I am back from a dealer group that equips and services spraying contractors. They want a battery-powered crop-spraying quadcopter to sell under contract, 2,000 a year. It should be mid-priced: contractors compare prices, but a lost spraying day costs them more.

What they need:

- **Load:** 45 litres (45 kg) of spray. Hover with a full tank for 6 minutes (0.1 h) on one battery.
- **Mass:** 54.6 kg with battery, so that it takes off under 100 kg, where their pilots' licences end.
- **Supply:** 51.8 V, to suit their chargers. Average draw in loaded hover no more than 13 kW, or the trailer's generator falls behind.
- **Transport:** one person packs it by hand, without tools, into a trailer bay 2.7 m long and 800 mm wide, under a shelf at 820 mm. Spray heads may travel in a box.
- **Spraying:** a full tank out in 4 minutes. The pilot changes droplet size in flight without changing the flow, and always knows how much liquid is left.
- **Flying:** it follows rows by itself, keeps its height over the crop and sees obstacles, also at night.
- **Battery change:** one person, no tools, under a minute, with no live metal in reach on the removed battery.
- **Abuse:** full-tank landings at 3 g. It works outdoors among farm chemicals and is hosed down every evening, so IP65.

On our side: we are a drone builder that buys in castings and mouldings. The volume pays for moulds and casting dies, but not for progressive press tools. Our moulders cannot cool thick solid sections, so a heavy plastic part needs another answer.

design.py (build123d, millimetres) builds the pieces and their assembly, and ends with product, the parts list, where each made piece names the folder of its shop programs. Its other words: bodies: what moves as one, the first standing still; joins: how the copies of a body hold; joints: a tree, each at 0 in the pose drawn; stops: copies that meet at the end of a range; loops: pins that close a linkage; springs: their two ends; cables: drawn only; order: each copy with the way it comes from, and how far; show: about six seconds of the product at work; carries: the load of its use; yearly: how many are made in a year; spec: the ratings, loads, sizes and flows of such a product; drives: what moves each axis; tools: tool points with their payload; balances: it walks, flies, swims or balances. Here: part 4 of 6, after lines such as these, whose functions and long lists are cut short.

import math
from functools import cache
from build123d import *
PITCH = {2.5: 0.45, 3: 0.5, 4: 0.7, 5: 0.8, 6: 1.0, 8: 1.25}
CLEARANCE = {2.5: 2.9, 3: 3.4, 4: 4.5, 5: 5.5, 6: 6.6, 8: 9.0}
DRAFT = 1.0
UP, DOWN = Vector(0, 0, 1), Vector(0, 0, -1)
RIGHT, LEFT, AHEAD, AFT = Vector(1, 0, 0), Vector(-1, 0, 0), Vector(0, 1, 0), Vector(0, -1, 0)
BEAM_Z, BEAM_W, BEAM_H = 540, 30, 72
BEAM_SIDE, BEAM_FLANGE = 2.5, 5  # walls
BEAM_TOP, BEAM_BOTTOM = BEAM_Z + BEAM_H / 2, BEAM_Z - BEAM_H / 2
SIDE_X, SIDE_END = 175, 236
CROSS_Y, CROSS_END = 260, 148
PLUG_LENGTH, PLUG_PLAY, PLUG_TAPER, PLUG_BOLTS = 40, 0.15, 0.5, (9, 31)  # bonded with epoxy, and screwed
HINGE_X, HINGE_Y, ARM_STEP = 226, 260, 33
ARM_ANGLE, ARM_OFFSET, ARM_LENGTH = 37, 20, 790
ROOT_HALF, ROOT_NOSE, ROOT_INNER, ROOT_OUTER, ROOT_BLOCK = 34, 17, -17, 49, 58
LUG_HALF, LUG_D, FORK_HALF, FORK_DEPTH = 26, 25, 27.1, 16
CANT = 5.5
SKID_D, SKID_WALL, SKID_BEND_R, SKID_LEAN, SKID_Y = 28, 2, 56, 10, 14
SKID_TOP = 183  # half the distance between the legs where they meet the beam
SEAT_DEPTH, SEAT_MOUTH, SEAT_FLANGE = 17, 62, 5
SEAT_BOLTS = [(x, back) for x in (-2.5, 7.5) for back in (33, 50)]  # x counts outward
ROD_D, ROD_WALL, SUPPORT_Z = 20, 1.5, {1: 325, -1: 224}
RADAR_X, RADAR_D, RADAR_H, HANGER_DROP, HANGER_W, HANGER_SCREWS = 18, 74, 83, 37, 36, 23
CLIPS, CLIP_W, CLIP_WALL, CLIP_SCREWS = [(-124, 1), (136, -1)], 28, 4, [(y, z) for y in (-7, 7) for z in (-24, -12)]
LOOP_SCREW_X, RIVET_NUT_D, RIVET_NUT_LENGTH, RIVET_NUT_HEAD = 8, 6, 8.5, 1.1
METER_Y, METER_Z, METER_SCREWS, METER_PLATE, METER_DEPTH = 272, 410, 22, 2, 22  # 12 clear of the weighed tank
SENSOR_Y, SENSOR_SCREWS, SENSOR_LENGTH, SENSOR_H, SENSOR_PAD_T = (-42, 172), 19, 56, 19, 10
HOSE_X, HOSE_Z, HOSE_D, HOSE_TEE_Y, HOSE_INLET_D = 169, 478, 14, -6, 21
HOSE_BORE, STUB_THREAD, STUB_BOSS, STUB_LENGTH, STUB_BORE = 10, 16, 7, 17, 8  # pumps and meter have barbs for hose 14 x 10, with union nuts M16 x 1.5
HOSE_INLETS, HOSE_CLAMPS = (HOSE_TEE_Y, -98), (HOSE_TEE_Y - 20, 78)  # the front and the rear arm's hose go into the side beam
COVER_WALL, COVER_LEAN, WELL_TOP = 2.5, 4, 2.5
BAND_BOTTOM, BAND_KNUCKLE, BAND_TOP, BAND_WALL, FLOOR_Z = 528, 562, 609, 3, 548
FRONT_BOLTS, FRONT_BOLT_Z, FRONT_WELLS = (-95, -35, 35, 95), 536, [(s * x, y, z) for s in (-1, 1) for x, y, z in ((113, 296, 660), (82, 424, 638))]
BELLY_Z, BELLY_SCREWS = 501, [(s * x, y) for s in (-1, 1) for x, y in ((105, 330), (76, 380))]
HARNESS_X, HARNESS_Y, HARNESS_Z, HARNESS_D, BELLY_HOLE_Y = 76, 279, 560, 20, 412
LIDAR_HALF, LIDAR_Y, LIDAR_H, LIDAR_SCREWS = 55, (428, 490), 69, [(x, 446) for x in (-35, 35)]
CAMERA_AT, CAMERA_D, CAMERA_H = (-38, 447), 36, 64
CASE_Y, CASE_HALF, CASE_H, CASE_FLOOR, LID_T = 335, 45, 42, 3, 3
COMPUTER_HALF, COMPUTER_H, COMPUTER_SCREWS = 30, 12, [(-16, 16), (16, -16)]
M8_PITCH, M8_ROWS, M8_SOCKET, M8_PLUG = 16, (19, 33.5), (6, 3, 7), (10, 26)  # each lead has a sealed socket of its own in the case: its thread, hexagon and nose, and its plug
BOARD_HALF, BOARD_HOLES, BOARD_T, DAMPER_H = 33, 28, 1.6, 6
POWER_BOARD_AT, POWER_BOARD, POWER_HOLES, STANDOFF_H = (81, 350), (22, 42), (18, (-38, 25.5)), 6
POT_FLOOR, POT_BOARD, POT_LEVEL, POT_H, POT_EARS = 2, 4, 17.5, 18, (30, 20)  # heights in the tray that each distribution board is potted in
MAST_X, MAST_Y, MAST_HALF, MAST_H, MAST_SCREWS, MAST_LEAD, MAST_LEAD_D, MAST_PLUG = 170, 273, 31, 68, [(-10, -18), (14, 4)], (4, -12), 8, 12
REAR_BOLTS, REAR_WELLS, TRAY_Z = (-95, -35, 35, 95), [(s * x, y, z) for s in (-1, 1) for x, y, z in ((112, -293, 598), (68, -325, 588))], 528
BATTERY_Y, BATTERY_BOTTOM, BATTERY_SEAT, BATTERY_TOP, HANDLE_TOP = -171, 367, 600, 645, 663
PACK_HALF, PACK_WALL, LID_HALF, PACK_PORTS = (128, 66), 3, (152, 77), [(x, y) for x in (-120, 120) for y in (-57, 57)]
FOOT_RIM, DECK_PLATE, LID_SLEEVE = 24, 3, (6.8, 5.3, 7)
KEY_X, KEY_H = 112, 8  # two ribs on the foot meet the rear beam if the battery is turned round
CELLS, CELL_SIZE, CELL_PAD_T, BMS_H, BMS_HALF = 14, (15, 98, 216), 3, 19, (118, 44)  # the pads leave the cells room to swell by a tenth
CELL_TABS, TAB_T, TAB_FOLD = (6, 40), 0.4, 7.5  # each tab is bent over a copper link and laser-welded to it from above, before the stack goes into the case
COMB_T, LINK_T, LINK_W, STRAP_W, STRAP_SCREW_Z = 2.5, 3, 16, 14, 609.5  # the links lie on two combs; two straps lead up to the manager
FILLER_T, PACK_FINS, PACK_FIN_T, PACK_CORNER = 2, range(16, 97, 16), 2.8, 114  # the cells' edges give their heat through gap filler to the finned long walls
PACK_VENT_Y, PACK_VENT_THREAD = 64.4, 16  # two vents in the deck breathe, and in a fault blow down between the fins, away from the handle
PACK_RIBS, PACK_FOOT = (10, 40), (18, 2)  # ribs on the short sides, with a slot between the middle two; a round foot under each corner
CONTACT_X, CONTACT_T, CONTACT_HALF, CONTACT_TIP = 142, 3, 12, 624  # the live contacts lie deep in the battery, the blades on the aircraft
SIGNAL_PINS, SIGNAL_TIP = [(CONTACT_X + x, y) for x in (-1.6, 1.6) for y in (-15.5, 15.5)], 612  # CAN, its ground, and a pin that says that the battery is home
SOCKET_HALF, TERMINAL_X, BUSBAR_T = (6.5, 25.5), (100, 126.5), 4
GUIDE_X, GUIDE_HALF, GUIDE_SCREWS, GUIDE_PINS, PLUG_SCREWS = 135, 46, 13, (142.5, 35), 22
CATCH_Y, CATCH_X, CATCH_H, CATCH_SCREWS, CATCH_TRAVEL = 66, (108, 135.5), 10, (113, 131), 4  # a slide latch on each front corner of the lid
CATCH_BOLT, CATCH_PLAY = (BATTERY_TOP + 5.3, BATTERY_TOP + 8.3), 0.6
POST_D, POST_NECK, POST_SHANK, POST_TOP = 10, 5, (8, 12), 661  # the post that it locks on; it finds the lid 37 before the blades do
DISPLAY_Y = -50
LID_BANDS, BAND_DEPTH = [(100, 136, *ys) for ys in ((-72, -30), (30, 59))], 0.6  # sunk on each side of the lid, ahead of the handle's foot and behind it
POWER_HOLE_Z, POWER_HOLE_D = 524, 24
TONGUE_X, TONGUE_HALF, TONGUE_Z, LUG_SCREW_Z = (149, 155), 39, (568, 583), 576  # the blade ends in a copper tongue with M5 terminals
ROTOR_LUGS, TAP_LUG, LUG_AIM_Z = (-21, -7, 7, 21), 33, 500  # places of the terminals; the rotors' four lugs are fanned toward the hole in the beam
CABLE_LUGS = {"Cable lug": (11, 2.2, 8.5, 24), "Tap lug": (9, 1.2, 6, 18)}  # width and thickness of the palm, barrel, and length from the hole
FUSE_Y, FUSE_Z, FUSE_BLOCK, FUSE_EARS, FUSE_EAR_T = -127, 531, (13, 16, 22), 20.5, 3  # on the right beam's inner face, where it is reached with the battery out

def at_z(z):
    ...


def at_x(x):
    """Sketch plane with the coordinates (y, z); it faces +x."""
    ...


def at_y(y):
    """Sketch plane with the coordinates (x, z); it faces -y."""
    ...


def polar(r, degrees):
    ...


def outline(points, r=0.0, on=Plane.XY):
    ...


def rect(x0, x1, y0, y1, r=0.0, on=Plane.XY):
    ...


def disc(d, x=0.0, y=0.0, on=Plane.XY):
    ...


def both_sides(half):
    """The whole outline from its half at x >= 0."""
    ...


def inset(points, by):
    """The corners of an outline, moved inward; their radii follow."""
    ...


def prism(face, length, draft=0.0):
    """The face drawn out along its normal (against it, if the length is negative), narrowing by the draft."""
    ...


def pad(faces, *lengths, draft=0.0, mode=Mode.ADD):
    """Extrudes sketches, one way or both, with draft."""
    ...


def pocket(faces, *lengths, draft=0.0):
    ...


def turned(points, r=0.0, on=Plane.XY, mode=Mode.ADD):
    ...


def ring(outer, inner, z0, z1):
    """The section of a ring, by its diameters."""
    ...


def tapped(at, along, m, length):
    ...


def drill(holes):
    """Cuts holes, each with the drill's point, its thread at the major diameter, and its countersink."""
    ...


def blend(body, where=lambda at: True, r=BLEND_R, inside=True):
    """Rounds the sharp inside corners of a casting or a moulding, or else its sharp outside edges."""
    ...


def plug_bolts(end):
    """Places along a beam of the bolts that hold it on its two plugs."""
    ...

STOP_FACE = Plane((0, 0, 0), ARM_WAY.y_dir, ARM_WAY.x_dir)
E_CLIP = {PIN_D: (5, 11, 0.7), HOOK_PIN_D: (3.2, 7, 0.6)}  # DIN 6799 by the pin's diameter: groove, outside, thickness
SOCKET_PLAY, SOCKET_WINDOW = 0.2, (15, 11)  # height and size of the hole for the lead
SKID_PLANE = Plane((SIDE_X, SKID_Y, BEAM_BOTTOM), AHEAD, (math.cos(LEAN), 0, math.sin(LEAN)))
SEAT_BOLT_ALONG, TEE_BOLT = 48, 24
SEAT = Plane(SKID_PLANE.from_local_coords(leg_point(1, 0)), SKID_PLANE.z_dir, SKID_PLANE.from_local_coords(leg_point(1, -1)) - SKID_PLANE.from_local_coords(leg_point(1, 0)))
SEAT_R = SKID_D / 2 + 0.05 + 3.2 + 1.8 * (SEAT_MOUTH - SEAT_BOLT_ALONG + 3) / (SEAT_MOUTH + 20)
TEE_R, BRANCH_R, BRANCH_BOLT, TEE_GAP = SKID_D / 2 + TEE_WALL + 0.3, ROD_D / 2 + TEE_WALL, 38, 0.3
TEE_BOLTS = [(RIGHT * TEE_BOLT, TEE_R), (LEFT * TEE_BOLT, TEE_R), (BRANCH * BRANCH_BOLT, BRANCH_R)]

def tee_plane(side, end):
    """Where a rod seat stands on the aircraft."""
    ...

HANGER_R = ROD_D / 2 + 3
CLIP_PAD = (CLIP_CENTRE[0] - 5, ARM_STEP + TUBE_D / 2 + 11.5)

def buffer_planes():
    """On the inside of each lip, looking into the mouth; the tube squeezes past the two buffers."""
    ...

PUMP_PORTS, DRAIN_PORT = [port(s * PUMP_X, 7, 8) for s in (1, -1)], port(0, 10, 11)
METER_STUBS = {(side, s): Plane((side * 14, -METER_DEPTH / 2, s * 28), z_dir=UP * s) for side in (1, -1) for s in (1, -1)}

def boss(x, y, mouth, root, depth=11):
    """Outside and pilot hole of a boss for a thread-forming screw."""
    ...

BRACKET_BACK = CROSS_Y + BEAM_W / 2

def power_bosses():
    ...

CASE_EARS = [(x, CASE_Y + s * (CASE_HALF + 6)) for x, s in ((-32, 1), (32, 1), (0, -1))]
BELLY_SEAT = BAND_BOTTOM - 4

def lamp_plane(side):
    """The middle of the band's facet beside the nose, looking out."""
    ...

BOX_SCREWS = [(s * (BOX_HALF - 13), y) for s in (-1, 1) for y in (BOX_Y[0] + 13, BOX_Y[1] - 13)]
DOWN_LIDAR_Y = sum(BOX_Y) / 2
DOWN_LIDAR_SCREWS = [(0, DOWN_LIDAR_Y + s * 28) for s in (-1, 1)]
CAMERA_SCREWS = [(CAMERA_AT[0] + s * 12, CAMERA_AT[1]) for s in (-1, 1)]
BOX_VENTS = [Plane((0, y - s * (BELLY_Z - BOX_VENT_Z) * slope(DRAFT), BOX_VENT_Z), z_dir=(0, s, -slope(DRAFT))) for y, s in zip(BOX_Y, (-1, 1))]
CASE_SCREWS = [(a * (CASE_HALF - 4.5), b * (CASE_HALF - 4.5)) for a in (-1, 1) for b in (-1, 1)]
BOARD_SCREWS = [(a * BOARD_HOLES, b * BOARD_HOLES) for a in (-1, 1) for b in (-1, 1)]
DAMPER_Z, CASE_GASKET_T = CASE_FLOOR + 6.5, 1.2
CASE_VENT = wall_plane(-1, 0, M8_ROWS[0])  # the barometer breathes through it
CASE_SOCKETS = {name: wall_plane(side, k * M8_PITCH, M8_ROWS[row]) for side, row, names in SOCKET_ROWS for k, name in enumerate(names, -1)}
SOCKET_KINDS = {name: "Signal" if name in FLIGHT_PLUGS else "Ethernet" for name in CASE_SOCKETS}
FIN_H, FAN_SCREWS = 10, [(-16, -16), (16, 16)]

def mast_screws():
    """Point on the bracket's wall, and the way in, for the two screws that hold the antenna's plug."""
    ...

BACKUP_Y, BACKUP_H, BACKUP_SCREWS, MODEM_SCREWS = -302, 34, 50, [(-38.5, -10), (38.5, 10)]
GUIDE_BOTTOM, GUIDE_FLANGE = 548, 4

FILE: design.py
def make_battery_guide():
    """The battery's lid sits on it over two pins, and the contact plug hangs inside. One guide serves both sides: the wing that points forward takes the latch post."""
    x0, x1, parting, top = GUIDE_X, SIDE_X - BEAM_W / 2 - 0.1, at_z(BEAM_TOP), at_z(BATTERY_SEAT)
    wing = [(x1, GUIDE_HALF + 1, 4), (GUIDE_PINS[0] + 6.5, CATCH_Y + 7.5, 6), (x0, CATCH_Y + 7.5, 7)]
    posts, floor = [(GUIDE_PINS[0], s * CATCH_Y) for s in (-1, 1)], BATTERY_SEAT - POST_SHANK[1]
    with BuildPart() as guide:
        pad(outline([*wing, *[(x, -y, r) for x, y, r in wing[::-1]]], on=parting), BATTERY_SEAT - BEAM_TOP, draft=0.6)
        pad(rect(x0, x1, -GUIDE_HALF, GUIDE_HALF, 4, parting), GUIDE_BOTTOM - BEAM_TOP, draft=0.6)
        pad(rect(x1 - 2, SIDE_X + 12, -GUIDE_HALF + 16, GUIDE_HALF - 16, 0, parting), GUIDE_FLANGE, draft=2)
        gusset = prism(outline([(x1 - 1, BEAM_TOP + 3), (SIDE_X + 8, BEAM_TOP + 3), (x1 - 1, BATTERY_SEAT - 3)], on=at_y(50)), 100)
        add([gusset & prism(rect(x0, SIDE_X + 20, y - 1.4, y + 1.4, 0, parting), 24, DRAFT) for y in (-25, 0, 25)])
        pocket(rect(x0 + 2.4, x1 - 2.4, 2.4 - GUIDE_HALF, GUIDE_HALF - 2.4, 2, at_z(GUIDE_BOTTOM)), BATTERY_SEAT - 3 - GUIDE_BOTTOM, draft=0.6)
        for s in (-1, 1):
            on = Plane((GUIDE_PINS[0], s * GUIDE_PINS[1], BATTERY_SEAT))
            turned([(0, 0), (POST_D / 2, 0), (4.7, 9), (3, 13), (0, 13)], on=on)
            turned([(0, -4), (2.7, -4), (2.3, 9), (0, 10)], on=on, mode=Mode.SUBTRACT)
        blend(guide, lambda at: at.X < x1 - 1 and abs(at.Z - BATTERY_SEAT) > 1 and abs(at.Z - BEAM_TOP) > 1)
        hollow = [(x0 + 2.7, GUIDE_HALF + 0.5), (x1 - 2.6, GUIDE_HALF + 0.5), (x1 - 10.2, CATCH_Y - 1), (GUIDE_PINS[0] + 2.5, CATCH_Y - 6.6), (x0 + 2.7, CATCH_Y - 6.6)]
        pocket([outline([(x, s * y) for x, y in hollow], 1.2, parting) for s in (-1, 1)], BATTERY_SEAT - 3 - BEAM_TOP, draft=0.6)
        pocket([disc(9, x, y, parting) for x, y in posts], floor - 3 - BEAM_TOP, draft=0.6)
        pocket([disc(POST_SHANK[0] + 0.3, x, y, top) for x, y in posts], -POST_SHANK[1], draft=0.5)
        pocket([disc(CLEARANCE[4], x, y, at_z(floor)) for x, y in posts], -3)
        pocket([plug_island(0.2), *[disc(CLEARANCE[3], CONTACT_X, s * PLUG_SCREWS, top) for s in (-1, 1)]], -3)
        pocket([disc(CLEARANCE[4], SIDE_X, s * GUIDE_SCREWS, at_z(BEAM_TOP + GUIDE_FLANGE)) for s in (-1, 1)], -GUIDE_FLANGE, draft=0.6)
    return guide.part


def plug_island(play):
    return rect(CONTACT_X - 3 - play, CONTACT_X + 3 + play, -17.5 - play, 17.5 + play, 1, at_z(BATTERY_SEAT))


def make_contact_plug():
    """One power blade, which ends below in a tongue for the leads' lugs, and four shorter signal pins that make last and break first."""
    under, top = at_z(BATTERY_SEAT - 3), at_z(BATTERY_SEAT)
    with BuildPart() as plug:
        extrude(rect(CONTACT_X - CONTACT_T / 2, CONTACT_X + CONTACT_T / 2, -CONTACT_HALF, CONTACT_HALF, 0, top), CONTACT_TIP - BATTERY_SEAT)
        chamfer(plug.edges().group_by(Axis.Z)[-1], 1)
        extrude(plug_island(0), -3)
        extrude(rect(CONTACT_X - 3.2, TONGUE_X[1] + 0.5, -TONGUE_HALF - 1, TONGUE_HALF + 1, 1, under), TONGUE_Z[1] - under.origin.Z)
        extrude(rect(*TONGUE_X, -TONGUE_HALF, TONGUE_HALF, 0, at_z(TONGUE_Z[0])), TONGUE_Z[1] - TONGUE_Z[0])
        extrude([disc(5, y, LUG_SCREW_Z, at_x(TONGUE_X[0])) for y in (*ROTOR_LUGS, TAP_LUG)], TONGUE_X[1] - TONGUE_X[0], mode=Mode.SUBTRACT)
        extrude([disc(1.5, x, y, top) for x, y in SIGNAL_PINS], SIGNAL_TIP - BATTERY_SEAT)
        extrude([disc(3, CONTACT_X, s * PLUG_SCREWS, under) for s in (-1, 1)], -8, mode=Mode.SUBTRACT)
    return plug.part


def lug_plane(y):
    """On the tongue; x runs along the lug's barrel."""
    return Plane((TONGUE_X[0], y, LUG_SCREW_Z), (0, -y * (y in ROTOR_LUGS), LUG_AIM_Z - LUG_SCREW_Z), LEFT)


def make_lug(name):
    width, palm, barrel, length = CABLE_LUGS[name]
    with BuildPart() as lug:
        pad(rect(-width / 2, 12, -width / 2, width / 2, 3), palm)
        pad(disc(barrel, 0, barrel / 2 + 0.1, at_x(9)), length - 9)
        pocket(disc(5.3), palm)
    return lug.part


def make_fuse_block():
    """Its lid snaps off for the four mini blade fuses."""
    half_x, half_y, height = FUSE_BLOCK
    with BuildPart() as block:
        pad(rect(-half_x, half_x, -half_y, half_y, 3), height - 8)
        pad(rect(1 - half_x, half_x - 1, 1 - half_y, half_y - 1, 3), height)
        fillet(block.edges().group_by(Axis.Z)[-1], 1.5)
        pad(rect(-6, 6, -FUSE_EARS - 5, FUSE_EARS + 5, 3), FUSE_EAR_T)
        pocket([disc(CLEARANCE[4], 0, s * FUSE_EARS) for s in (-1, 1)], FUSE_EAR_T)
    return block.part


def post_profile():
    """From its point, which pushes the latch's bolt aside, over the neck that the bolt enters, down to its shank."""
    r, neck, shank, (low, high) = POST_D / 2, POST_NECK / 2, POST_SHANK[0] / 2, CATCH_BOLT
    low, high, foot = low - CATCH_PLAY, high + CATCH_PLAY, BATTERY_SEAT - POST_SHANK[1] + 0.1
    return [(0, POST_TOP), (2, POST_TOP), (r, high + 1.5), (r, high), (neck, high), (neck, low), (r, low), (r, BATTERY_SEAT), (shank, BATTERY_SEAT), (shank, foot + 0.6), (shank - 0.6, foot), (0, foot)]


def post_holes():
    return [tapped((0, 0, post_profile()[-1][1]), UP, 4, 11)]


def make_latch_post():
    with BuildPart() as post:
        turned(post_profile())
        drill(post_holes())
    return post.part


CATCH_TAIL, CATCH_KNOB = CATCH_X[0] + 7, (CATCH_X[0] + 11, CATCH_X[0] + 19)


def make_battery_latch():
    (x0, x1), (low, high) = CATCH_X, CATCH_BOLT
    with BuildPart() as body:
        extrude(rect(x0, x1, -4.5, 4.5, 1.5, at_z(BATTERY_TOP)), CATCH_H)
        pocket(rect(CATCH_TAIL - CATCH_TRAVEL, x1, -2.6, 2.6, 0, at_z(low - 0.05)), high - low + 0.1)
        pocket(rect(CATCH_KNOB[0] - CATCH_TRAVEL, CATCH_KNOB[1], -2.6, 2.6, 0, at_z(high)), CATCH_H)
        pocket([disc(3, x, 0, at_z(BATTERY_TOP)) for x in CATCH_SCREWS], 4.5)
    return body.part


def make_latch_bolt():
    (low, high), tip, top = CATCH_BOLT, GUIDE_PINS[0] - POST_NECK / 2 - 0.2, BATTERY_TOP + CATCH_H + 2
    side = [(CATCH_TAIL, low), (tip - 1.5, low), (tip, low + 1.5), (tip, high), (CATCH_KNOB[1], high), (CATCH_KNOB[1], top, 0.8), (CATCH_KNOB[0], top, 0.8), (CATCH_KNOB[0], high), (CATCH_TAIL, high)]
    with BuildPart() as bolt:
        extrude(outline(side, on=at_y(0)), 2.5, both=True)
    return bolt.part


def socket_outline(play, z):
    (x, y) = SOCKET_HALF
    return rect(CONTACT_X - x - play, CONTACT_X + x + play, -y - play, y + play, 2 + play, at_z(z))


def make_contact_socket():
    """Its contacts float in it, behind a mouth that no finger enters. The lug stands on the deck, and the top bears on the lid."""
    mouth, top, t, half = BATTERY_SEAT + 0.3, BATTERY_TOP - COVER_WALL - 0.1, CONTACT_T / 2, CONTACT_HALF + 0.5
    with BuildPart() as socket:
        extrude(socket_outline(0, mouth), top - mouth)
        chamfer(socket.edges().group_by(Axis.Z)[-1], 1.5)
        extrude(rect(TERMINAL_X[1] - 7.5, CONTACT_X - 3, -14, 14, 2, at_z(BMS_Z)), BMS_H)
        pocket(disc(6, TERMINAL_X[1], 0, at_z(BMS_Z + BMS_H)), -12)
        pocket(rect(CONTACT_X - t, CONTACT_X + t, -half, half, 0, at_z(mouth)), CONTACT_TIP + 2 - mouth)
        pocket(rect(CONTACT_X - t - 1, CONTACT_X + t + 1, -half - 1, half + 1, 0, at_z(mouth)), 1.7, draft=30)
        pocket([disc(1.5, x, y, at_z(mouth)) for x, y in SIGNAL_PINS], SIGNAL_TIP + 2 - mouth)
        pocket([disc(6.6, CONTACT_X, s * PLUG_SCREWS, at_z(mouth)) for s in (-1, 1)], 2)
    return socket.part


PACK_FLOOR = BATTERY_BOTTOM + 4
BMS_Z = BATTERY_SEAT + DECK_PLATE
CELL_PITCH = (2 * (PACK_HALF[0] - PACK_WALL) + CELL_SIZE[0]) / (CELLS + 1)
CELL_X = [(k - (CELLS - 1) / 2) * CELL_PITCH for k in range(CELLS)]
LID_PINS = [*[(s * GUIDE_PINS[0], t * GUIDE_PINS[1]) for s in (-1, 1) for t in (-1, 1)], *[(s * GUIDE_PINS[0], CATCH_Y) for s in (-1, 1)]]


def pack_section():
    """Outside, with its fins and ribs; inside; and a screw port in each corner."""
    (x, y), w, t, room = PACK_HALF, PACK_WALL, PACK_FIN_T / 2, CELL_SIZE[1] / 2 + FILLER_T
    side = [p for at in sorted(s * at for at in PACK_RIBS for s in (-1, 1)) for p in ((x, at - 3), (x + 3, at - 2), (x + 3, at + 2), (x, at + 3))]
    fins = [p for at in PACK_FINS[::-1] for p in ((at + t, room + w, 1), (at + t, y, 1), (at - t, y, 1), (at - t, room + w, 1))]
    back = [(PACK_CORNER, y, 2), (PACK_CORNER, room + w, 2), *fins]
    half = [*[(a, -b, r) for a, b, r in back[::-1]], (x, -y, 9), *side, (x, y, 9), *back]
    return outline(both_sides(half)), rect(w - x, x - w, -room, room, 2), *[disc(5 - PITCH[5], *port) for port in PACK_PORTS]


def pack_holes():
    return [tapped((x, y, z), way, 5, 14) for x, y in PACK_PORTS for z, way in ((PACK_FLOOR, UP), (BATTERY_SEAT, DOWN))]


def make_battery_case():
    outside, *insides = [face.moved(Pos(0, 0, PACK_FLOOR)) for face in pack_section()]
    with BuildPart() as case:
        extrude(outside, BATTERY_SEAT - PACK_FLOOR)
        extrude(insides, BATTERY_SEAT - PACK_FLOOR, mode=Mode.SUBTRACT)
        drill(pack_holes())
    return case.part


def make_battery_foot():
    (x, y), rim = PACK_HALF, PACK_FLOOR + FOOT_RIM
    with BuildPart() as foot:
        pad(rect(-x - 6.3, x + 6.3, -y - 5.3, y + 5.3, 13, at_z(rim)), BATTERY_BOTTOM - rim, draft=DRAFT)
        pad([rect(s * KEY_X - 1.6, s * KEY_X + 1.6, y + 3.5, y + 5.3 + KEY_H, 0.8, at_z(rim)) for s in (-1, 1)], BATTERY_BOTTOM - rim, draft=0.6)
        pocket(rect(-x - 3.7, x + 3.7, -y - 2.7, y + 2.7, 10.4, at_z(rim)), PACK_FLOOR - rim, draft=DRAFT)
        pocket([rect(a - 30, a + 30, *sorted((s * (y - 10), s * (y - 1))), 3, at_z(PACK_FLOOR)) for a in (-70, 0, 70) for s in (-1, 1)], BATTERY_BOTTOM - PACK_FLOOR, draft=DRAFT)  # air and rain pass
        for on in [Plane((a, b, BATTERY_BOTTOM)) for a, b in PACK_PORTS]:
            r, h = PACK_FOOT[0] / 2, PACK_FOOT[1]
            turned([(0, 0), (r, 0), (r - 0.4, -h, 0.8), (0, -h)], on=on)
            turned([(0, -h), (5.8, -h), (5.6, 0), (2.75, 2.85), (2.75, 5), (0, 5)], on=on, mode=Mode.SUBTRACT)
    return foot.part


CELL_TOP = PACK_FLOOR + CELL_SIZE[2]
LINK_Z, LINK_Y = CELL_TOP + COMB_T, (CELL_TABS[0] - 1, CELL_TABS[1] + 1)
LINKS = [((a + b) / 2, (-1) ** k) for k, (a, b) in enumerate(zip(CELL_X, CELL_X[1:]))]  # place and side: the series runs to and fro
STRAP_X, SENSE_Y = CELL_X[-1] - CELL_PITCH / 2 + (LINK_W - STRAP_W) / 2, BMS_HALF[1] + 4.3


def make_cell():
    t, w, h = CELL_SIZE
    with BuildPart() as pouch:
        extrude(rect(-t / 2, t / 2, -w / 2, w / 2, 2), h)
    return pouch.part


def make_cell_tab():
    """One of a cell's two tabs, bent toward +x. Both are of nickel-plated copper where they are welded; the plus tab is clad."""
    half, bend = TAB_T / 2, COMB_T + LINK_T
    profile = [(-half, 0), (half, 0), (half, bend, 0.5), (TAB_FOLD, bend), (TAB_FOLD, bend + TAB_T), (-half, bend + TAB_T, 0.5 + TAB_T)]
    with BuildPart() as tab:
        extrude(outline(profile, on=at_y(0)), (CELL_TABS[1] - CELL_TABS[0]) / 2, both=True)
    return tab.part


def make_tab_comb():
    """Slides in from the side under the bent tabs, with its links on it. Its posts end just under the deck."""
    end, back, top = CELL_X[-1] + CELL_SIZE[0] / 2, CELL_SIZE[1] / 2 - 0.5, at_z(CELL_TOP)
    slots = [[(x - 2, 1), (x + 2, 1), (x + 0.8, 4), (x + 0.8, LINK_Y[1], 0.6), (x - 0.8, LINK_Y[1], 0.6), (x - 0.8, 4)] for x in CELL_X]
    with BuildPart() as comb:
        pad(rect(-end, end, 1.5, back, 2, top), COMB_T)
        pocket([outline(slot, on=top) for slot in slots], COMB_T)
        pad([rect(x - 4, x + 4, LINK_Y[1] + 1, LINK_Y[1] + 3.4, 0.8, at_z(LINK_Z)) for x in CELL_X[2::3]], BATTERY_SEAT - 0.2 - LINK_Z, draft=DRAFT)
    return comb.part


CELL_LINK = (-LINK_W / 2, LINK_W / 2, (LINK_Y[0] - LINK_Y[1]) / 2, (LINK_Y[1] - LINK_Y[0]) / 2, 2)


def make_cell_link():
    with BuildPart() as link:
        extrude(rect(*CELL_LINK), LINK_T)
    return link.part


def strap_profile():
    """The section (y, z): one leg under an end cell's tab, one up through the deck against the manager."""
    t, back, top = LINK_T, -BMS_HALF[1], BMS_Z + BMS_H - 6
    return [(-LINK_Y[0], LINK_Z + t), (back, LINK_Z + t, t), (back, top), (back - t, top), (back - t, LINK_Z, 2 * t), (-LINK_Y[0], LINK_Z)]


def make_end_strap():
    with BuildPart() as strap:
        extrude(outline(strap_profile(), on=at_x(0)), STRAP_W / 2, both=True)
        extrude(disc(CLEARANCE[6], 0, STRAP_SCREW_Z, at_y(-BMS_HALF[1])), LINK_T, mode=Mode.SUBTRACT)
    return strap.part


def make_gap_filler():
    end, edge = CELL_X[-1] + CELL_SIZE[0] / 2, CELL_SIZE[1] / 2
    with BuildPart() as filler:
        extrude(rect(-end, end, edge, edge + FILLER_T, 0, at_z(PACK_FLOOR)), CELL_SIZE[2])
    return filler.part


def make_battery_vent():
    """The membrane in its head passes air and no water, and tears open at 0.3 bar."""
    r = PACK_VENT_THREAD / 2
    with BuildPart() as vent:
        turned([(0, 2), (r + 1.8, 2), (r + 1.8, 0), (r, 0), (r, -8), (0, -8)])
        extrude(hexagon(17), 6)
        pocket(disc(12, on=at_z(4)), -12)
        pocket(disc(12, on=at_z(4.5)), 2)
    return vent.part


CELL_PAD = (1 - CELL_SIZE[2] / 2, CELL_SIZE[2] / 2 - 1, 1 - CELL_SIZE[1] / 2, CELL_SIZE[1] / 2 - 1, 2)


def make_cell_pad():
    with BuildPart() as foam:
        extrude(rect(*CELL_PAD), CELL_PAD_T)
    return foam.part


def lid_plan(by):
    x, y = LID_HALF
    return inset(both_sides([(x, -y, 22), (x, y, 8)]), by)


def make_battery_deck():
    """Shuts the case and the lid, with sealant on both faces. The straps and the sense leads pass through it, and so would a failing cell's gas, on its way to the vents."""
    seat, strap = at_z(BATTERY_SEAT), STRAP_W / 2 + 1
    with BuildPart() as deck:
        pad(outline(lid_plan(0), on=seat), DECK_PLATE, draft=DRAFT)
        pocket([rect(x - 8, x + 8, s * SENSE_Y - 2.3, s * SENSE_Y + 2.3, 1.5, seat) for x, s in LINKS], DECK_PLATE)
        pocket([rect(s * STRAP_X - strap, s * STRAP_X + strap, -BMS_HALF[1] - LINK_T - 1, 1 - BMS_HALF[1], 1, seat) for s in (-1, 1)], DECK_PLATE)
        pocket([disc(PACK_VENT_THREAD + 0.3, 0, s * PACK_VENT_Y, seat) for s in (-1, 1)], DECK_PLATE)
        pocket([socket_outline(0.2, BATTERY_SEAT).rotate(Axis.Z, a) for a in (0, 180)], DECK_PLATE)
        pocket([*[disc(LID_SLEEVE[0] + 0.2, x, y, seat) for x, y in PACK_PORTS], *[disc(POST_D + 1, x, y, seat) for x, y in LID_PINS]], DECK_PLATE)
    return deck.part


def make_battery_manager():
    """Management board with the cut-off: two M6 terminals on top for the busbars, and two at the back for the cells' straps."""
    x, (half_x, half_y) = TERMINAL_X[0], BMS_HALF
    with BuildPart() as manager:
        extrude(rect(-half_x, half_x, -half_y, half_y, 3), BMS_H - 6)
        extrude([disc(6, s * STRAP_X, STRAP_SCREW_Z - BMS_Z, at_y(-half_y)) for s in (-1, 1)], -12, mode=Mode.SUBTRACT)
        extrude([rect(s * x - 10, s * x + 10, -14, 14, 2) for s in (-1, 1)], BMS_H)
        extrude([disc(6, s * x, 0, at_z(BMS_H)) for s in (-1, 1)], -12, mode=Mode.SUBTRACT)
    return manager.part


BUSBAR = (TERMINAL_X[0] - 10, TERMINAL_X[1] + 8, -CONTACT_HALF, CONTACT_HALF, 3)


def make_busbar():
    with BuildPart() as bar:
        extrude(rect(*BUSBAR), BUSBAR_T)
        extrude([disc(CLEARANCE[6], x) for x in TERMINAL_X], BUSBAR_T, mode=Mode.SUBTRACT)
    return bar.part


HANDLE_HALF, HANDLE_SEAT, HANDLE_SCREWS = 101, 653, [(s * 90, t * 7) for s in (-1, 1) for t in (-1, 1)]


def lid_body(by):
    z = BMS_Z - 0.1 * by
    with BuildPart() as body:
        pad(outline(lid_plan(by), on=at_z(z)), BATTERY_TOP - by - z, draft=DRAFT)
        fillet(body.edges().group_by(Axis.Z)[-1], 4 - by)
        pad([rect(s * 103 - 29 + by, s * 103 + 29 - by, by - 27, 27 - by, 14 - by, at_z(BATTERY_TOP - by - 1)) for s in (-1, 1)], HANDLE_SEAT - BATTERY_TOP + 1, draft=25)
        pocket(rect(-68 - by, 68 + by, -30 - by, 30 + by, 12 + by, at_z(BATTERY_TOP + 1)), -23 - by, draft=5)  # room for the fingers
    return body.part


def pin_well(x, y, wall, z):
    """Shuts a pin's hole off from the inside of the battery; it leans on the lid's side, and the post's on its front too."""
    r, side, out = POST_D / 2 + 1, math.copysign(1, x), COVER_WALL + 0.2 - 3 * wall
    ahead = LID_HALF[1] - out if y == CATCH_Y else y + r + 0.75 * wall
    return rect(*sorted((x - side * (r + 0.75 * wall), side * (LID_HALF[0] - out))), y - r - 0.75 * wall, ahead, 5 + wall / 2, at_z(z))


def make_battery_lid():
    ceiling, top, seat = BATTERY_TOP - COVER_WALL, at_z(BATTERY_TOP), BATTERY_SEAT + LID_SLEEVE[2]
    with BuildPart() as lid:
        add(lid_body(0))
        add(lid_body(COVER_WALL), mode=Mode.SUBTRACT)
        pad([disc(15.4, x, y, at_z(ceiling + 1)) for x, y in PACK_PORTS], BMS_Z - ceiling - 1, draft=0.6)
        add([prism(pin_well(x, y, 2.4, ceiling + 1), BMS_Z - ceiling - 1, 0.6) & lid_body(1.2) for x, y in LID_PINS])
        pocket([disc(10.8, x, y, top) for x, y in PACK_PORTS], seat - BATTERY_TOP, draft=0.6)
        pocket([pin_well(x, y, 0, BMS_Z) for x, y in LID_PINS], ceiling - BMS_Z, draft=0.6)
        pocket([disc(POST_D + 0.6, x, y, top) for x, y in LID_PINS[-2:]], -COVER_WALL)
        pocket([disc(LID_SLEEVE[0] + 0.2, x, y, at_z(seat)) for x, y in PACK_PORTS], BMS_Z - seat, draft=0.6)
        pocket([disc(CLEARANCE[3], x, y, at_z(HANDLE_SEAT)) for x, y in HANDLE_SCREWS], -COVER_WALL)
        pocket([disc(CLEARANCE[3], s * x, CATCH_Y, top) for x in CATCH_SCREWS for s in (-1, 1)], -COVER_WALL)
        pocket([rect(*sorted((s * x0, s * x1)), y0, y1, 3, top) for x0, x1, y0, y1 in LID_BANDS for s in (-1, 1)], -BAND_DEPTH, draft=30)
        pocket(rect(-80, 80, DISPLAY_Y - 8, DISPLAY_Y + 8, 4, top), -0.8)  # seat of the charge display
        pocket(rect(-7, 7, DISPLAY_Y - 1.5, DISPLAY_Y + 1.5, 1, top), -COVER_WALL)  # for its tail; the display's own glue seals it
    return lid.part


def make_charge_display():
    with BuildPart() as display:
        extrude(rect(-79.5, 79.5, -7.5, 7.5, 3.5), 1)
    return display.part


def make_battery_handle():
    h = HANDLE_TOP - HANDLE_SEAT
    with BuildPart() as handle:
        pad(rect(-HANDLE_HALF, HANDLE_HALF, -16, 16, 5), h, draft=2)
        fillet(handle.edges().group_by(Axis.Z)[-1], 3)
        room = prism(rect(3 - HANDLE_HALF, HANDLE_HALF - 3, -13, 13, 2), h - 3, 2)
        ribs = [prism(rect(-HANDLE_HALF, HANDLE_HALF, y - 1.2, y + 1.2, 0, at_z(h)), -h, 1) for y in (-7, 7)]
        add(room.cut(*ribs, *[boss(x, y, 0, h)[0] for x, y in HANDLE_SCREWS]), mode=Mode.SUBTRACT)
        add([boss(x, y, 0, h, 8)[1] for x, y in HANDLE_SCREWS], mode=Mode.SUBTRACT)
    return handle.part


# ---------------------------------------------------------------- standard parts

CAP_HEADS = {3: (5.5, 3, 2.5), 4: (7, 4, 3), 5: (8.5, 5, 4), 6: (10, 6, 5)}  # ISO 4762: across, high, key
BUTTON_HEADS = {3: (5.7, 1.65, 2), 4: (7.6, 2.2, 2.5), 8: (14, 4.4, 5)}  # ISO 7380
SUNK_HEADS = {4: (8.96, 2.5), 5: (11.2, 3)}  # ISO 10642: across, key
LOCKNUTS = {4: (7, 3.2, 5), 6: (10, 5.2, 7)}  # ISO 10511: across flats, thread, high


def hexagon(flats, on=Plane.XY):
    return outline([polar(flats / math.sqrt(3), a) for a in range(0, 360, 60)], on=on)


def socket_screw(m, length, head, key):
    top = head[0][1]
    with BuildPart() as screw:
        turned([(0, top), *head, (m / 2, 0.1 * m - length), (0.4 * m, -length), (0, -length)])
        pocket(hexagon(key, at_z(top)), -0.4 * key - 0.3)
    return screw.part


def make_cap_screw(m, length):
    d, h, key = CAP_HEADS[m]
    return socket_screw(m, length, [(d / 2 - 0.1 * m, h), (d / 2, h - 0.1 * m), (d / 2, 0), (m / 2, 0)], key)


def make_button_screw(m, length):
    d, h, key = BUTTON_HEADS[m]
    return socket_screw(m, length, [(0.22 * d, h), (0.42 * d, 0.55 * h), (d / 2, 0.15 * h), (d / 2, 0), (m / 2, 0)], key)


def make_flange_screw():
    """ISO 7380-2, M4 x 12; the flange spreads its load on plastics."""
    return socket_screw(4, 12, [(1.7, 2.2), (3.2, 1.4), (3.6, 0.8), (4.7, 0.8), (4.7, 0), (2, 0)], 2.5)


def make_countersunk_screw(m, length):
    d, key = SUNK_HEADS[m]
    return socket_screw(m, length, [(d / 2, 0), (m / 2, (m - d) / 2)], key)


def make_set_screw():
    """ISO 4026, M4 x 5."""
    return socket_screw(4, 5, [(2, 0)], 2)


def make_tapping_screw(length):
    with BuildPart() as screw:
        turned([(0, 2.4), (1.8, 2.4), (2.75, 1.4), (2.75, 0), (1.45, 0), (1.45, 2.3 - length), (0.3, -length), (0, -length)])
    return screw.part


def make_nut(m, flats, thread, height):
    with BuildPart() as nut:
        extrude(hexagon(flats), thread)
        extrude(disc(0.93 * flats), height)
        extrude(disc(m), height, mode=Mode.SUBTRACT)
    return nut.part


def make_ring(outer, inner, height):
    """A washer, a sleeve, or one ring of a ball bearing."""
    with BuildPart() as plain:
        turned(ring(outer, inner, 0, height))
    return plain.part


def make_o_ring(bore, cord):
    with BuildPart() as seal:
        Torus((bore + cord) / 2, cord / 2)
    return seal.part

def make_e_clip(pin):
    groove, outer, t = E_CLIP[pin]
    with BuildPart() as clip:
        turned(ring(outer, groove, 0, t))
        pocket(outline([(0, -0.42 * groove), (outer, -0.55 * groove), (outer, 0.55 * groove), (0, 0.42 * groove)]), t)
    return clip.part


def make_panel_socket():
    """M8 x 1 at both ends, to IEC 61076-2-104; an O-ring under the hexagon seals it on the wall."""
    inner, flange, nose = M8_SOCKET
    with BuildPart() as socket:
        turned([(0, -inner), (3.5, -inner), (4, 0.5 - inner), (4, flange + nose - 0.5), (3.5, flange + nose), (0, flange + nose)])
        extrude(hexagon(11), flange)
    return socket.part


def make_cable_plug():
    """Its coupling nut and its moulded grip."""
    (d, length), nose = M8_PLUG, M8_SOCKET[2]
    with BuildPart() as plug:
        turned([(4, 0), (d / 2, 0), (d / 2, 10), (d / 2 - 0.5, 10.5), (d / 2 - 0.5, length - 8), (3.2, length), (0, length), (0, nose), (4, nose)])
    return plug.part


def make_rivet_nut():
    """M4, with a small countersunk head; the bulge that it gets when it is set is left out"""
    r = RIVET_NUT_D / 2
    with BuildPart() as nut:
        turned([(2, 0), (r + 0.5, 0), (r, -0.5), (r, -RIVET_NUT_LENGTH), (2, -RIVET_NUT_LENGTH)])
    return nut.part


def make_flanged_rivet_nut():
    """M4; its head is the front bracket's lower seat."""
    r = RIVET_NUT_D / 2
    with BuildPart() as nut:
        turned([(2, RIVET_NUT_HEAD), (4.5, RIVET_NUT_HEAD), (4.5, 0), (r, 0), (r, -RIVET_NUT_LENGTH), (2, -RIVET_NUT_LENGTH)])
    return nut.part


def make_threaded_insert():
    with BuildPart() as insert:
        turned(ring(4, 3, -4, 0))
    return insert.part


GROMMETS = {"Power grommet": (POWER_HOLE_D, BEAM_SIDE), "Hose grommet": (HOSE_INLET_D, BEAM_FLANGE), "Lead grommet": (SOCKET_WINDOW[1], 4.6),
            "Fitting grommet": (MAST_LEAD_D, 6), "Harness grommet": (HARNESS_D, HARNESS_Y - BRACKET_BACK + BEAM_SIDE)}  # hole and wall


def make_grommet(name):
    """Lines a hole that cables pass: a flange outside, and a barb inside."""
    r, wall = GROMMETS[name][0] / 2, GROMMETS[name][1]
    with BuildPart() as grommet:
        turned([(r - 1.2, 1.2), (r + 1.2, 1.2, 0.5), (r + 1.2, 0), (r, 0), (r, -wall), (r + 0.7, -wall), (r - 0.4, -wall - 2), (r - 1.2, -wall - 2)])
    return grommet.part


# ---------------------------------------------------------------- where each copy stands, and the order of assembly

PLACES, BODIES, JOINS, JOINTS, STOPS, LOOPS, SPRINGS, DRIVES = {}, {"frame": []}, [], [], [], [], [], []
HERE, OVER = Location(), Rot(180, 0, 0)


def listed(vector):
    return [round(v, 4) + 0.0 for v in vector]


def facing(at, way):
    return Plane(Vector(at), z_dir=Vector(way)).location


class Bench:
    """A unit that is put together in its own coordinates; it records the copies and the steps that bring them in."""

    def __init__(self, at=HERE, body="frame"):
        self.at, self.body, self.steps = at, body, []

    def point(self, *local):
        return listed((self.at * Pos(*local)).position)

    def way(self, local):
        return listed((Location((0, 0, 0), self.at.orientation) * Pos(local)).position)

    def copy(self, name, place=HERE, body=None):
        PLACES.setdefault(name, []).append(self.at * place)
        BODIES.setdefault(body or self.body, []).append(f"{name}-{len(PLACES[name])}")
        return f"{name}-{len(PLACES[name])}"

    def step(self, copies, way=None, travel=0, **more):
        self.steps.append({"put": copies, **({"from": self.way(way), "travel": travel} if way else {}), **more})
        return copies

    def put(self, name, place=HERE, way=None, travel=0, body=None, **more):
        return self.step([self.copy(name, place, body)], way, travel, **more)[0]

    def put_all(self, name, places, way, travel, body=None):
        return self.step([self.copy(name, place, body) for place in places], way, travel)

    def screws(self, name, spots, along, travel=30, body=None):
        return self.put_all(name, [facing(at, -along) for at in spots], -along, travel, body)

    def bolt(self, name, at, along, grip):
        """A through bolt with its locknut."""
        self.screws(name, [at], along, grip + 20)
        self.put("Locknut M4", facing(Vector(at) + along * grip, along), along, 15)

    def grommet(self, name, at, out, wall):
        join(self.put(name, facing(at, out), out, 12), wall, "snap")

    def take(self, name, unit, way, travel, **more):
        self.steps.append({"group": name, "steps": unit.steps})
        self.step([f"@{name}"], way, travel, **more)

    def joint(self, name, kind, on, at, axis, **more):
        JOINTS.append({"name": name, "type": kind, "on": on, "moves": more.pop("moves", name), "at": self.point(*at), "axis": self.way(axis), **more})


def join(one, others, how):
    JOINS.extend([one, other, how] for other in ([others] if isinstance(others, str) else others))


def level(spots, z):
    return [(x, y, z) for x, y in spots]


CORNERS = {"front right": (1, 1), "front left": (-1, 1), "rear right": (1, -1), "rear left": (-1, -1)}
SIDES = {"right": 1, "left": -1}


def hinge_at(side, end):
    return Vector(side * HINGE_X, end * HINGE_Y, BEAM_Z + end * ARM_STEP)


def arm_plane(side, end):
    u, v = polar(1, ARM_ANGLE)
    return Plane(hinge_at(side, end), (side * u, end * v, 0), UP * (side * end))


def pod_at(side, end):
    return arm_plane(side, end).location * Pos(ARM_LENGTH, ARM_OFFSET) * Rot(CANT * side * end, 0, 0) * (HERE if side * end > 0 else OVER)


def fit_frame(aircraft):
    """Each cross beam takes its two corner fittings; the side beams join the two ends. The plugs' epoxy cures on a flat jig."""
    ends = {1: aircraft, -1: Bench()}
    for end, unit in ends.items():
        unit.put("Front beam" if end > 0 else "Rear beam", Pos(0, end * CROSS_Y, BEAM_Z))
        for word, side in SIDES.items():
            corner = Bench(Pos(hinge_at(side, end)) * (HERE if end > 0 else OVER))
            fitting = corner.put(f"{word.title()} fitting")
            for s in (1, -1):
                join(corner.put("Fold bush", facing(UP * (s * LUG_HALF), UP * s), UP * s, 20), fitting, "press")
            window = Plane((0, 0, 0), *[Vector(side * way.X, way.Y, 0) for way in (STOP_FACE.x_dir, STOP_FACE.z_dir)])
            join(corner.put("Window guard", window.location, window.z_dir, 15), fitting, "glue")
            unit.take(f"{fitting} with bushes", corner, RIGHT * side, PLUG_LENGTH + 10)
            join(fitting, ["Front beam-1" if end > 0 else "Rear beam-1", f"{word.title()} beam-1"], "glue")
        for s in (1, -1):
            unit.screws("Countersunk screw M4x12", [(x, end * CROSS_Y, BEAM_Z + s * BEAM_H / 2) for x in plug_bolts(CROSS_END)], DOWN * s)
    for word, side in SIDES.items():
        aircraft.put(f"{word.title()} beam", Pos(side * SIDE_X, 0, BEAM_Z), AFT, PLUG_LENGTH + 10)
    aircraft.take("rear of the frame", ends[-1], AFT, PLUG_LENGTH + 10)
    for s in (1, -1):
        aircraft.screws("Countersunk screw M4x12", [(side * SIDE_X, y, BEAM_Z + s * BEAM_H / 2) for side in (1, -1) for y in plug_bolts(SIDE_END)], DOWN * s)


def fit_gear(aircraft):
    gear = Bench()
    for word, side in SIDES.items():
        turn = Pos(0, SKID_Y) * Rot(0, 0, 90 - 90 * side) * Pos(0, -SKID_Y)
        skid_unit = Bench(turn)
        skid_unit.put(f"{word.title()} skid", SKID_PLANE.location)
        mirror_y = lambda v: Vector(v.X, -v.Y, v.Z)
        behind = Plane(mirror_y(SEAT.origin) + AHEAD * (2 * SKID_Y), -mirror_y(SEAT.x_dir), mirror_y(SEAT.z_dir))
        for name, plane in (("Right gear seat", SEAT), ("Left gear seat", behind)):
            skid_unit.put(name, plane.location, plane.z_dir, SEAT_MOUTH)
            skid_unit.bolt("Cap screw M4x45", plane.origin - plane.z_dir * SEAT_BOLT_ALONG + SEAT.x_dir * SEAT_R, -SEAT.x_dir, 2 * SEAT_R)
        if side > 0:
            gear.steps += skid_unit.steps
        else:
            gear.take("left skid", skid_unit, LEFT, 60)
    for end, unit_name in ((1, "Ground lamp"), (-1, "Radar")):
        rod = Bench(Pos(0, tee_plane(1, end).origin.Y, SUPPORT_Z[end]))
        x = RADAR_X * (end < 0)
        rod.put("Front support rod" if end > 0 else "Rear support rod")
        hanger = Bench(rod.at * Pos(x, 0))
        hanger.put("Radar bracket")
        hanger.put(unit_name, Pos(0, 0, -HANGER_DROP), DOWN, 20)
        hanger.screws("Cap screw M3x10", [(0, s * HANGER_SCREWS, 4 - HANGER_DROP) for s in (1, -1)], DOWN)
        rod.take(f"{unit_name.lower()} on its bracket", hanger, RIGHT, 260)
        rod.bolt("Cap screw M4x32", (x, end * HANGER_R, 0), AFT * end, 2 * HANGER_R)
        gear.take(f"support rod with {unit_name.lower()}", rod, AHEAD * end, 80)
        for side in (1, -1):
            tee = Bench(tee_plane(side, end).location)
            tee.put("Right rod seat", HERE, UP, 30)
            tee.put("Left rod seat", Rot(0, 180, 0), DOWN, 30)
            outer = UP * math.copysign(1, end * tee_plane(side, end).z_dir.Y)
            for at, r in TEE_BOLTS:
                tee.bolt("Cap screw M4x40" if r == TEE_R else "Cap screw M4x32", at + outer * r, -outer, 2 * r)
            gear.steps += tee.steps
    aircraft.take("landing gear", gear, DOWN, 60)
    aircraft.screws("Cap screw M4x12", [(side * (SIDE_X + x), SKID_Y + s * (SKID_TOP - back), BEAM_BOTTOM - SEAT_FLANGE) for side in (1, -1) for s in (1, -1) for x, back in SEAT_BOLTS], UP, 20)


def guide_at(side):
    return Pos(0, BATTERY_Y) * Rot(0, 0, 90 - 90 * side)


def hose_tee_at(side):
    """Its branch points at the hole in the beam."""
    return Plane((side * HOSE_X, HOSE_TEE_Y, HOSE_Z), AHEAD, (side * (SIDE_X - HOSE_X), 0, BEAM_BOTTOM + 4 - HOSE_Z)).location * Rot(0, 0, -90)


def fit_beam_parts(aircraft):
    """Arm clips with the radio antennas, weighing sensors, hose clamps and tees, battery guides, the fuse block and the flow meter."""
    pads = []
    for word, side in SIDES.items():
        for y, s in CLIPS:
            clip = Bench(Plane((side * (SIDE_X + BEAM_W / 2), y, BEAM_Z), RIGHT * side, AFT * (side * s)).location)
            for dy, z in CLIP_SCREWS:
                join(clip.put("Rivet nut", facing((0, z, dy), RIGHT), RIGHT, 15), f"{word.title()} beam-1", "crimp")
            holder = clip.put("Arm clip", HERE, RIGHT, 30)
            clip.screws("Flange screw", [(CLIP_WALL, z, dy) for dy, z in CLIP_SCREWS], LEFT)
            for plane in buffer_planes():
                join(clip.put("Clip buffer", plane.location, plane.z_dir, 10), holder, "snap")
            if s < 0:
                clip.put("Thin nut M6", facing((CLIP_PAD[0], CLIP_PAD[1] - 3.95, 0), AFT), UP, CLIP_W)
                clip.put("Rod antenna", facing((*CLIP_PAD, 0), AFT), AHEAD, 20)
            aircraft.steps += clip.steps
        aircraft.grommet("Power grommet", (side * (SIDE_X - BEAM_W / 2), BATTERY_Y, POWER_HOLE_Z), LEFT * side, f"{word.title()} beam-1")
        for y in HOSE_INLETS:
            aircraft.grommet("Hose grommet", (side * SIDE_X, y, BEAM_BOTTOM), DOWN, f"{word.title()} beam-1")
        beam = Bench(Pos(side * SIDE_X, 0, 0) * Rot(0, 0, 90 - 90 * side))
        for y in SENSOR_Y:
            sensor = beam.put("Weighing sensor", Pos(0, side * y, BEAM_TOP), UP, 30)
            beam.screws("Cap screw M3x10", [(0, side * y + s * SENSOR_SCREWS, BEAM_TOP + 4) for s in (1, -1)], DOWN)
            pads.append(beam.put("Sensor pad", Pos(0, side * y, BEAM_TOP + SENSOR_H), UP, 20))
            join(pads[-1], sensor, "glue")
        clamps = beam.put_all("Loop clamp", [Pos(0, side * y, BEAM_BOTTOM) for y in HOSE_CLAMPS], DOWN, 20)
        beam.screws("Cap screw M4x10", [(LOOP_SCREW_X, side * y, BEAM_BOTTOM - 1.5) for y in HOSE_CLAMPS], UP)
        aircraft.steps += beam.steps
        join(aircraft.put("Hose tee", hose_tee_at(side), AHEAD, 25), clamps[0], "clamp")
        guide = Bench(guide_at(side))
        guide.put("Battery guide")
        contact = Bench(guide.at)
        contact.put("Contact plug")
        for name, places in (("Cable lug", ROTOR_LUGS), ("Tap lug", [TAP_LUG])):
            contact.put_all(name, [lug_plane(y).location for y in places], LEFT, 20)
            contact.screws("Cap screw M5x8", [lug_plane(y).offset(CABLE_LUGS[name][1]).origin for y in places], RIGHT)
        guide.take(f"{word} contact with its leads", contact, DOWN, 80)
        guide.screws("Button screw M3x8", [(CONTACT_X, s * PLUG_SCREWS, BATTERY_SEAT) for s in (1, -1)], DOWN)
        aircraft.take(f"{word} battery guide", guide, UP, 50)
        aircraft.screws("Flange screw", [(side * SIDE_X, BATTERY_Y + s * GUIDE_SCREWS, BEAM_TOP + GUIDE_FLANGE) for s in (1, -1)], DOWN)
    fuses = Bench(Plane((SIDE_X - BEAM_W / 2, FUSE_Y, FUSE_Z), UP, LEFT).location)
    ears = [(0, s * FUSE_EARS) for s in (1, -1)]
    join("Right beam-1", fuses.screws("Rivet nut", level(ears, 0), DOWN, 15), "crimp")
    fuses.put("Fuse block", HERE, UP, 30)
    fuses.screws("Cap screw M4x10", level(ears, FUSE_EAR_T), DOWN)
    aircraft.steps += fuses.steps
    aircraft.put("Meter bracket", HERE, DOWN, 20)
    aircraft.screws("Cap screw M4x10", [(s * METER_SCREWS, CROSS_Y, BEAM_BOTTOM - METER_PLATE) for s in (1, -1)], UP)
    aircraft.put("Flow meter", Pos(0, METER_Y, METER_Z), AFT, 30)
    aircraft.screws("Cap screw M3x8", [(s * METER_SCREWS, METER_Y + METER_PLATE, METER_Z) for s in (1, -1)], AFT)
    for stub in METER_STUBS.values():
        aircraft.put("Hose nut", Pos(0, METER_Y, METER_Z) * stub.location, stub.z_dir, STUB_LENGTH + 3)
    return pads


def fit_front_module(aircraft):
    module = Bench()
    module.put("Front bracket")
    for side in (1, -1):
        lamp = lamp_plane(side)
        module.put("Front lamp", lamp.location, lamp.z_dir, 30)
        module.put("Lamp nut", lamp.offset(-BAND_WALL - 4).location, -lamp.z_dir, 14)
    module.put("Forward lidar", Pos(0, 0, FLOOR_Z), UP, 90)
    module.screws("Cap screw M4x10", level(LIDAR_SCREWS, FLOOR_Z - BAND_WALL), UP)
    for word, side in SIDES.items():
        pot = Bench(Pos(side * POWER_BOARD_AT[0], POWER_BOARD_AT[1], FLOOR_Z + STANDOFF_H))
        potted = [pot.put("Board tray"), pot.put("Distribution board", Pos(0, 0, POT_BOARD), UP, 25)]
        join(pot.put("Potting", in_place="poured"), potted, "glue")
        module.take(f"{word} distribution module", pot, UP, 120)
    module.screws("Tapping screw 2.9x9.5", level(power_bosses(), FLOOR_Z + STANDOFF_H + POT_FLOOR), DOWN, 70)
    case = Bench(Pos(0, CASE_Y, FLOOR_Z))
    case.put("Controller case")
    for name, plane in CASE_SOCKETS.items():
        case.put(f"{SOCKET_KINDS[name]} socket", plane.location, plane.z_dir, 12)
    case.put("Vent plug", CASE_VENT.location, CASE_VENT.z_dir, 12)
    case.put_all("Board damper", [Pos(x, y, DAMPER_Z) for x, y in BOARD_SCREWS], UP, 40)
    case.put("Flight control board", Pos(0, 0, DAMPER_Z + DAMPER_H), UP, 40)
    case.screws("Cap screw M3x6", level(BOARD_SCREWS, DAMPER_Z + DAMPER_H + BOARD_T), DOWN)
    lid = CASE_H + CASE_GASKET_T
    case.put("Case gasket", Pos(0, 0, CASE_H - 0.15), UP, 10)
    cooler = Bench(case.at * Pos(0, 0, lid))
    cooler.put("Controller lid")
    cooler.put("Perception computer", HERE, DOWN, 20)
    cooler.screws("Cap screw M3x10", level(COMPUTER_SCREWS, -4), UP)
    case.take("lid with computer", cooler, UP, 25)
    case.screws("Cap screw M3x10", level(CASE_SCREWS, lid + LID_T), DOWN)
    case.put("Cooling fan", Pos(0, 0, lid + LID_T + FIN_H), UP, 20)
    case.screws("Cap screw M3x14", level(FAN_SCREWS, lid + LID_T + FIN_H + 10), DOWN)
    module.take("flight controller", case, UP, 80)
    module.screws("Tapping screw 2.9x9.5", level(CASE_EARS, FLOOR_Z + CASE_FLOOR), DOWN, 70)
    for name, plane in CASE_SOCKETS.items():
        module.put(f"{SOCKET_KINDS[name]} plug", case.at * plane.offset(M8_SOCKET[1]).location, plane.z_dir, M8_SOCKET[2] + 2)
    join("Front beam-1", aircraft.screws("Flanged rivet nut", [(x, BRACKET_BACK, FRONT_BOLT_Z) for x in FRONT_BOLTS], AFT, 15), "crimp")
    aircraft.take("front module", module, UP, 100)
    aircraft.screws("Flange screw", [(x, CROSS_Y, BEAM_TOP + BAND_WALL) for x in FRONT_BOLTS], DOWN)
    aircraft.screws("Flange screw", [(x, BRACKET_BACK + RIVET_NUT_HEAD + 2.55, FRONT_BOLT_Z) for x in FRONT_BOLTS], AFT, 15)
    for side in (1, -1):
        aircraft.grommet("Harness grommet", (side * HARNESS_X, HARNESS_Y, HARNESS_Z), AHEAD, "Front beam-1")
    fit_masts(aircraft)
    aircraft.put("Front cover", HERE, UP, 120)
    aircraft.screws("Tapping screw 2.9x13", [(x, y, z - WELL_TOP) for x, y, z in FRONT_WELLS], UP, 150)
    belly = Bench()
    belly.put("Lower front cover")
    belly.put("Downward lidar", Pos(0, DOWN_LIDAR_Y, BELLY_Z), DOWN, 20)
    belly.put("Pilot camera", Pos(*CAMERA_AT, BELLY_Z), DOWN, 20)
    belly.screws("Cap screw M3x8", level((*DOWN_LIDAR_SCREWS, *CAMERA_SCREWS), BELLY_Z + COVER_WALL), DOWN, 40)
    box = belly.put("Lidar cover", HERE, DOWN, 70)
    for on in BOX_VENTS:
        belly.grommet("Cover vent", on.origin, on.z_dir, box)
    belly.screws("Tapping screw 2.9x13", level(BOX_SCREWS, BELLY_Z - WELL_TOP), UP, 80)
    aircraft.take("belly", belly, DOWN, 40)
    aircraft.screws("Tapping screw 2.9x13", level(BELLY_SCREWS, BELLY_SEAT - WELL_TOP), UP, 50)


def fit_masts(aircraft):
    for side in (1, -1):
        mast = Bench(Pos(side * MAST_X, MAST_Y, BEAM_Z + ARM_STEP + ROOT_HALF))
        mast.grommet("Fitting grommet", (side * MAST_LEAD[0], MAST_LEAD[1], 0), UP, f"{'Right' if side > 0 else 'Left'} fitting-1")
        mast.put("Antenna bracket", HERE, UP, 30)
        mast.screws("Cap screw M3x8", [(side * x, y, 3) for x, y in MAST_SCREWS], DOWN, 80)
        mast.put("Satellite antenna", Pos(0, 0, MAST_H), UP, 30)
        for at, way in mast_screws():
            mast.screws("Button screw M3x8", [at], way, 12)
        aircraft.steps += mast.steps


def fit_rear_module(aircraft):
    aircraft.grommet("Fitting grommet", (MAST_X + MAST_LEAD[0], -MAST_Y - MAST_LEAD[1], BEAM_Z - ARM_STEP - ROOT_HALF), DOWN, "Right fitting-2")  # for the radar's lead
    aircraft.put("Rear bracket", HERE, UP, 60)
    aircraft.screws("Flange screw", [(x, -CROSS_Y, BEAM_TOP + BAND_WALL) for x in REAR_BOLTS], DOWN)
    for side in (1, -1):
        aircraft.grommet("Harness grommet", (side * HARNESS_X, -HARNESS_Y, HARNESS_Z), AFT, "Rear beam-1")
    aircraft.put("Backup battery", Pos(0, BACKUP_Y, TRAY_Z + 10), UP, 70)
    aircraft.screws("Tapping screw 2.9x9.5", [(s * BACKUP_SCREWS, BACKUP_Y, TRAY_Z + 12.5) for s in (1, -1)], DOWN, 60)
    aircraft.put("Radio modem", Pos(0, BACKUP_Y, TRAY_Z + 10 + BACKUP_H), UP, 30)
    aircraft.screws("Cap screw M3x8", [(x, BACKUP_Y + y, TRAY_Z + 13 + BACKUP_H) for x, y in MODEM_SCREWS], DOWN)
    aircraft.put("Rear cover", HERE, UP, 130)
    aircraft.screws("Tapping screw 2.9x13", [(x, y, z - WELL_TOP) for x, y, z in REAR_WELLS], UP, 100)


def pump_at(side):
    return PUMP_PORTS[side < 0].location
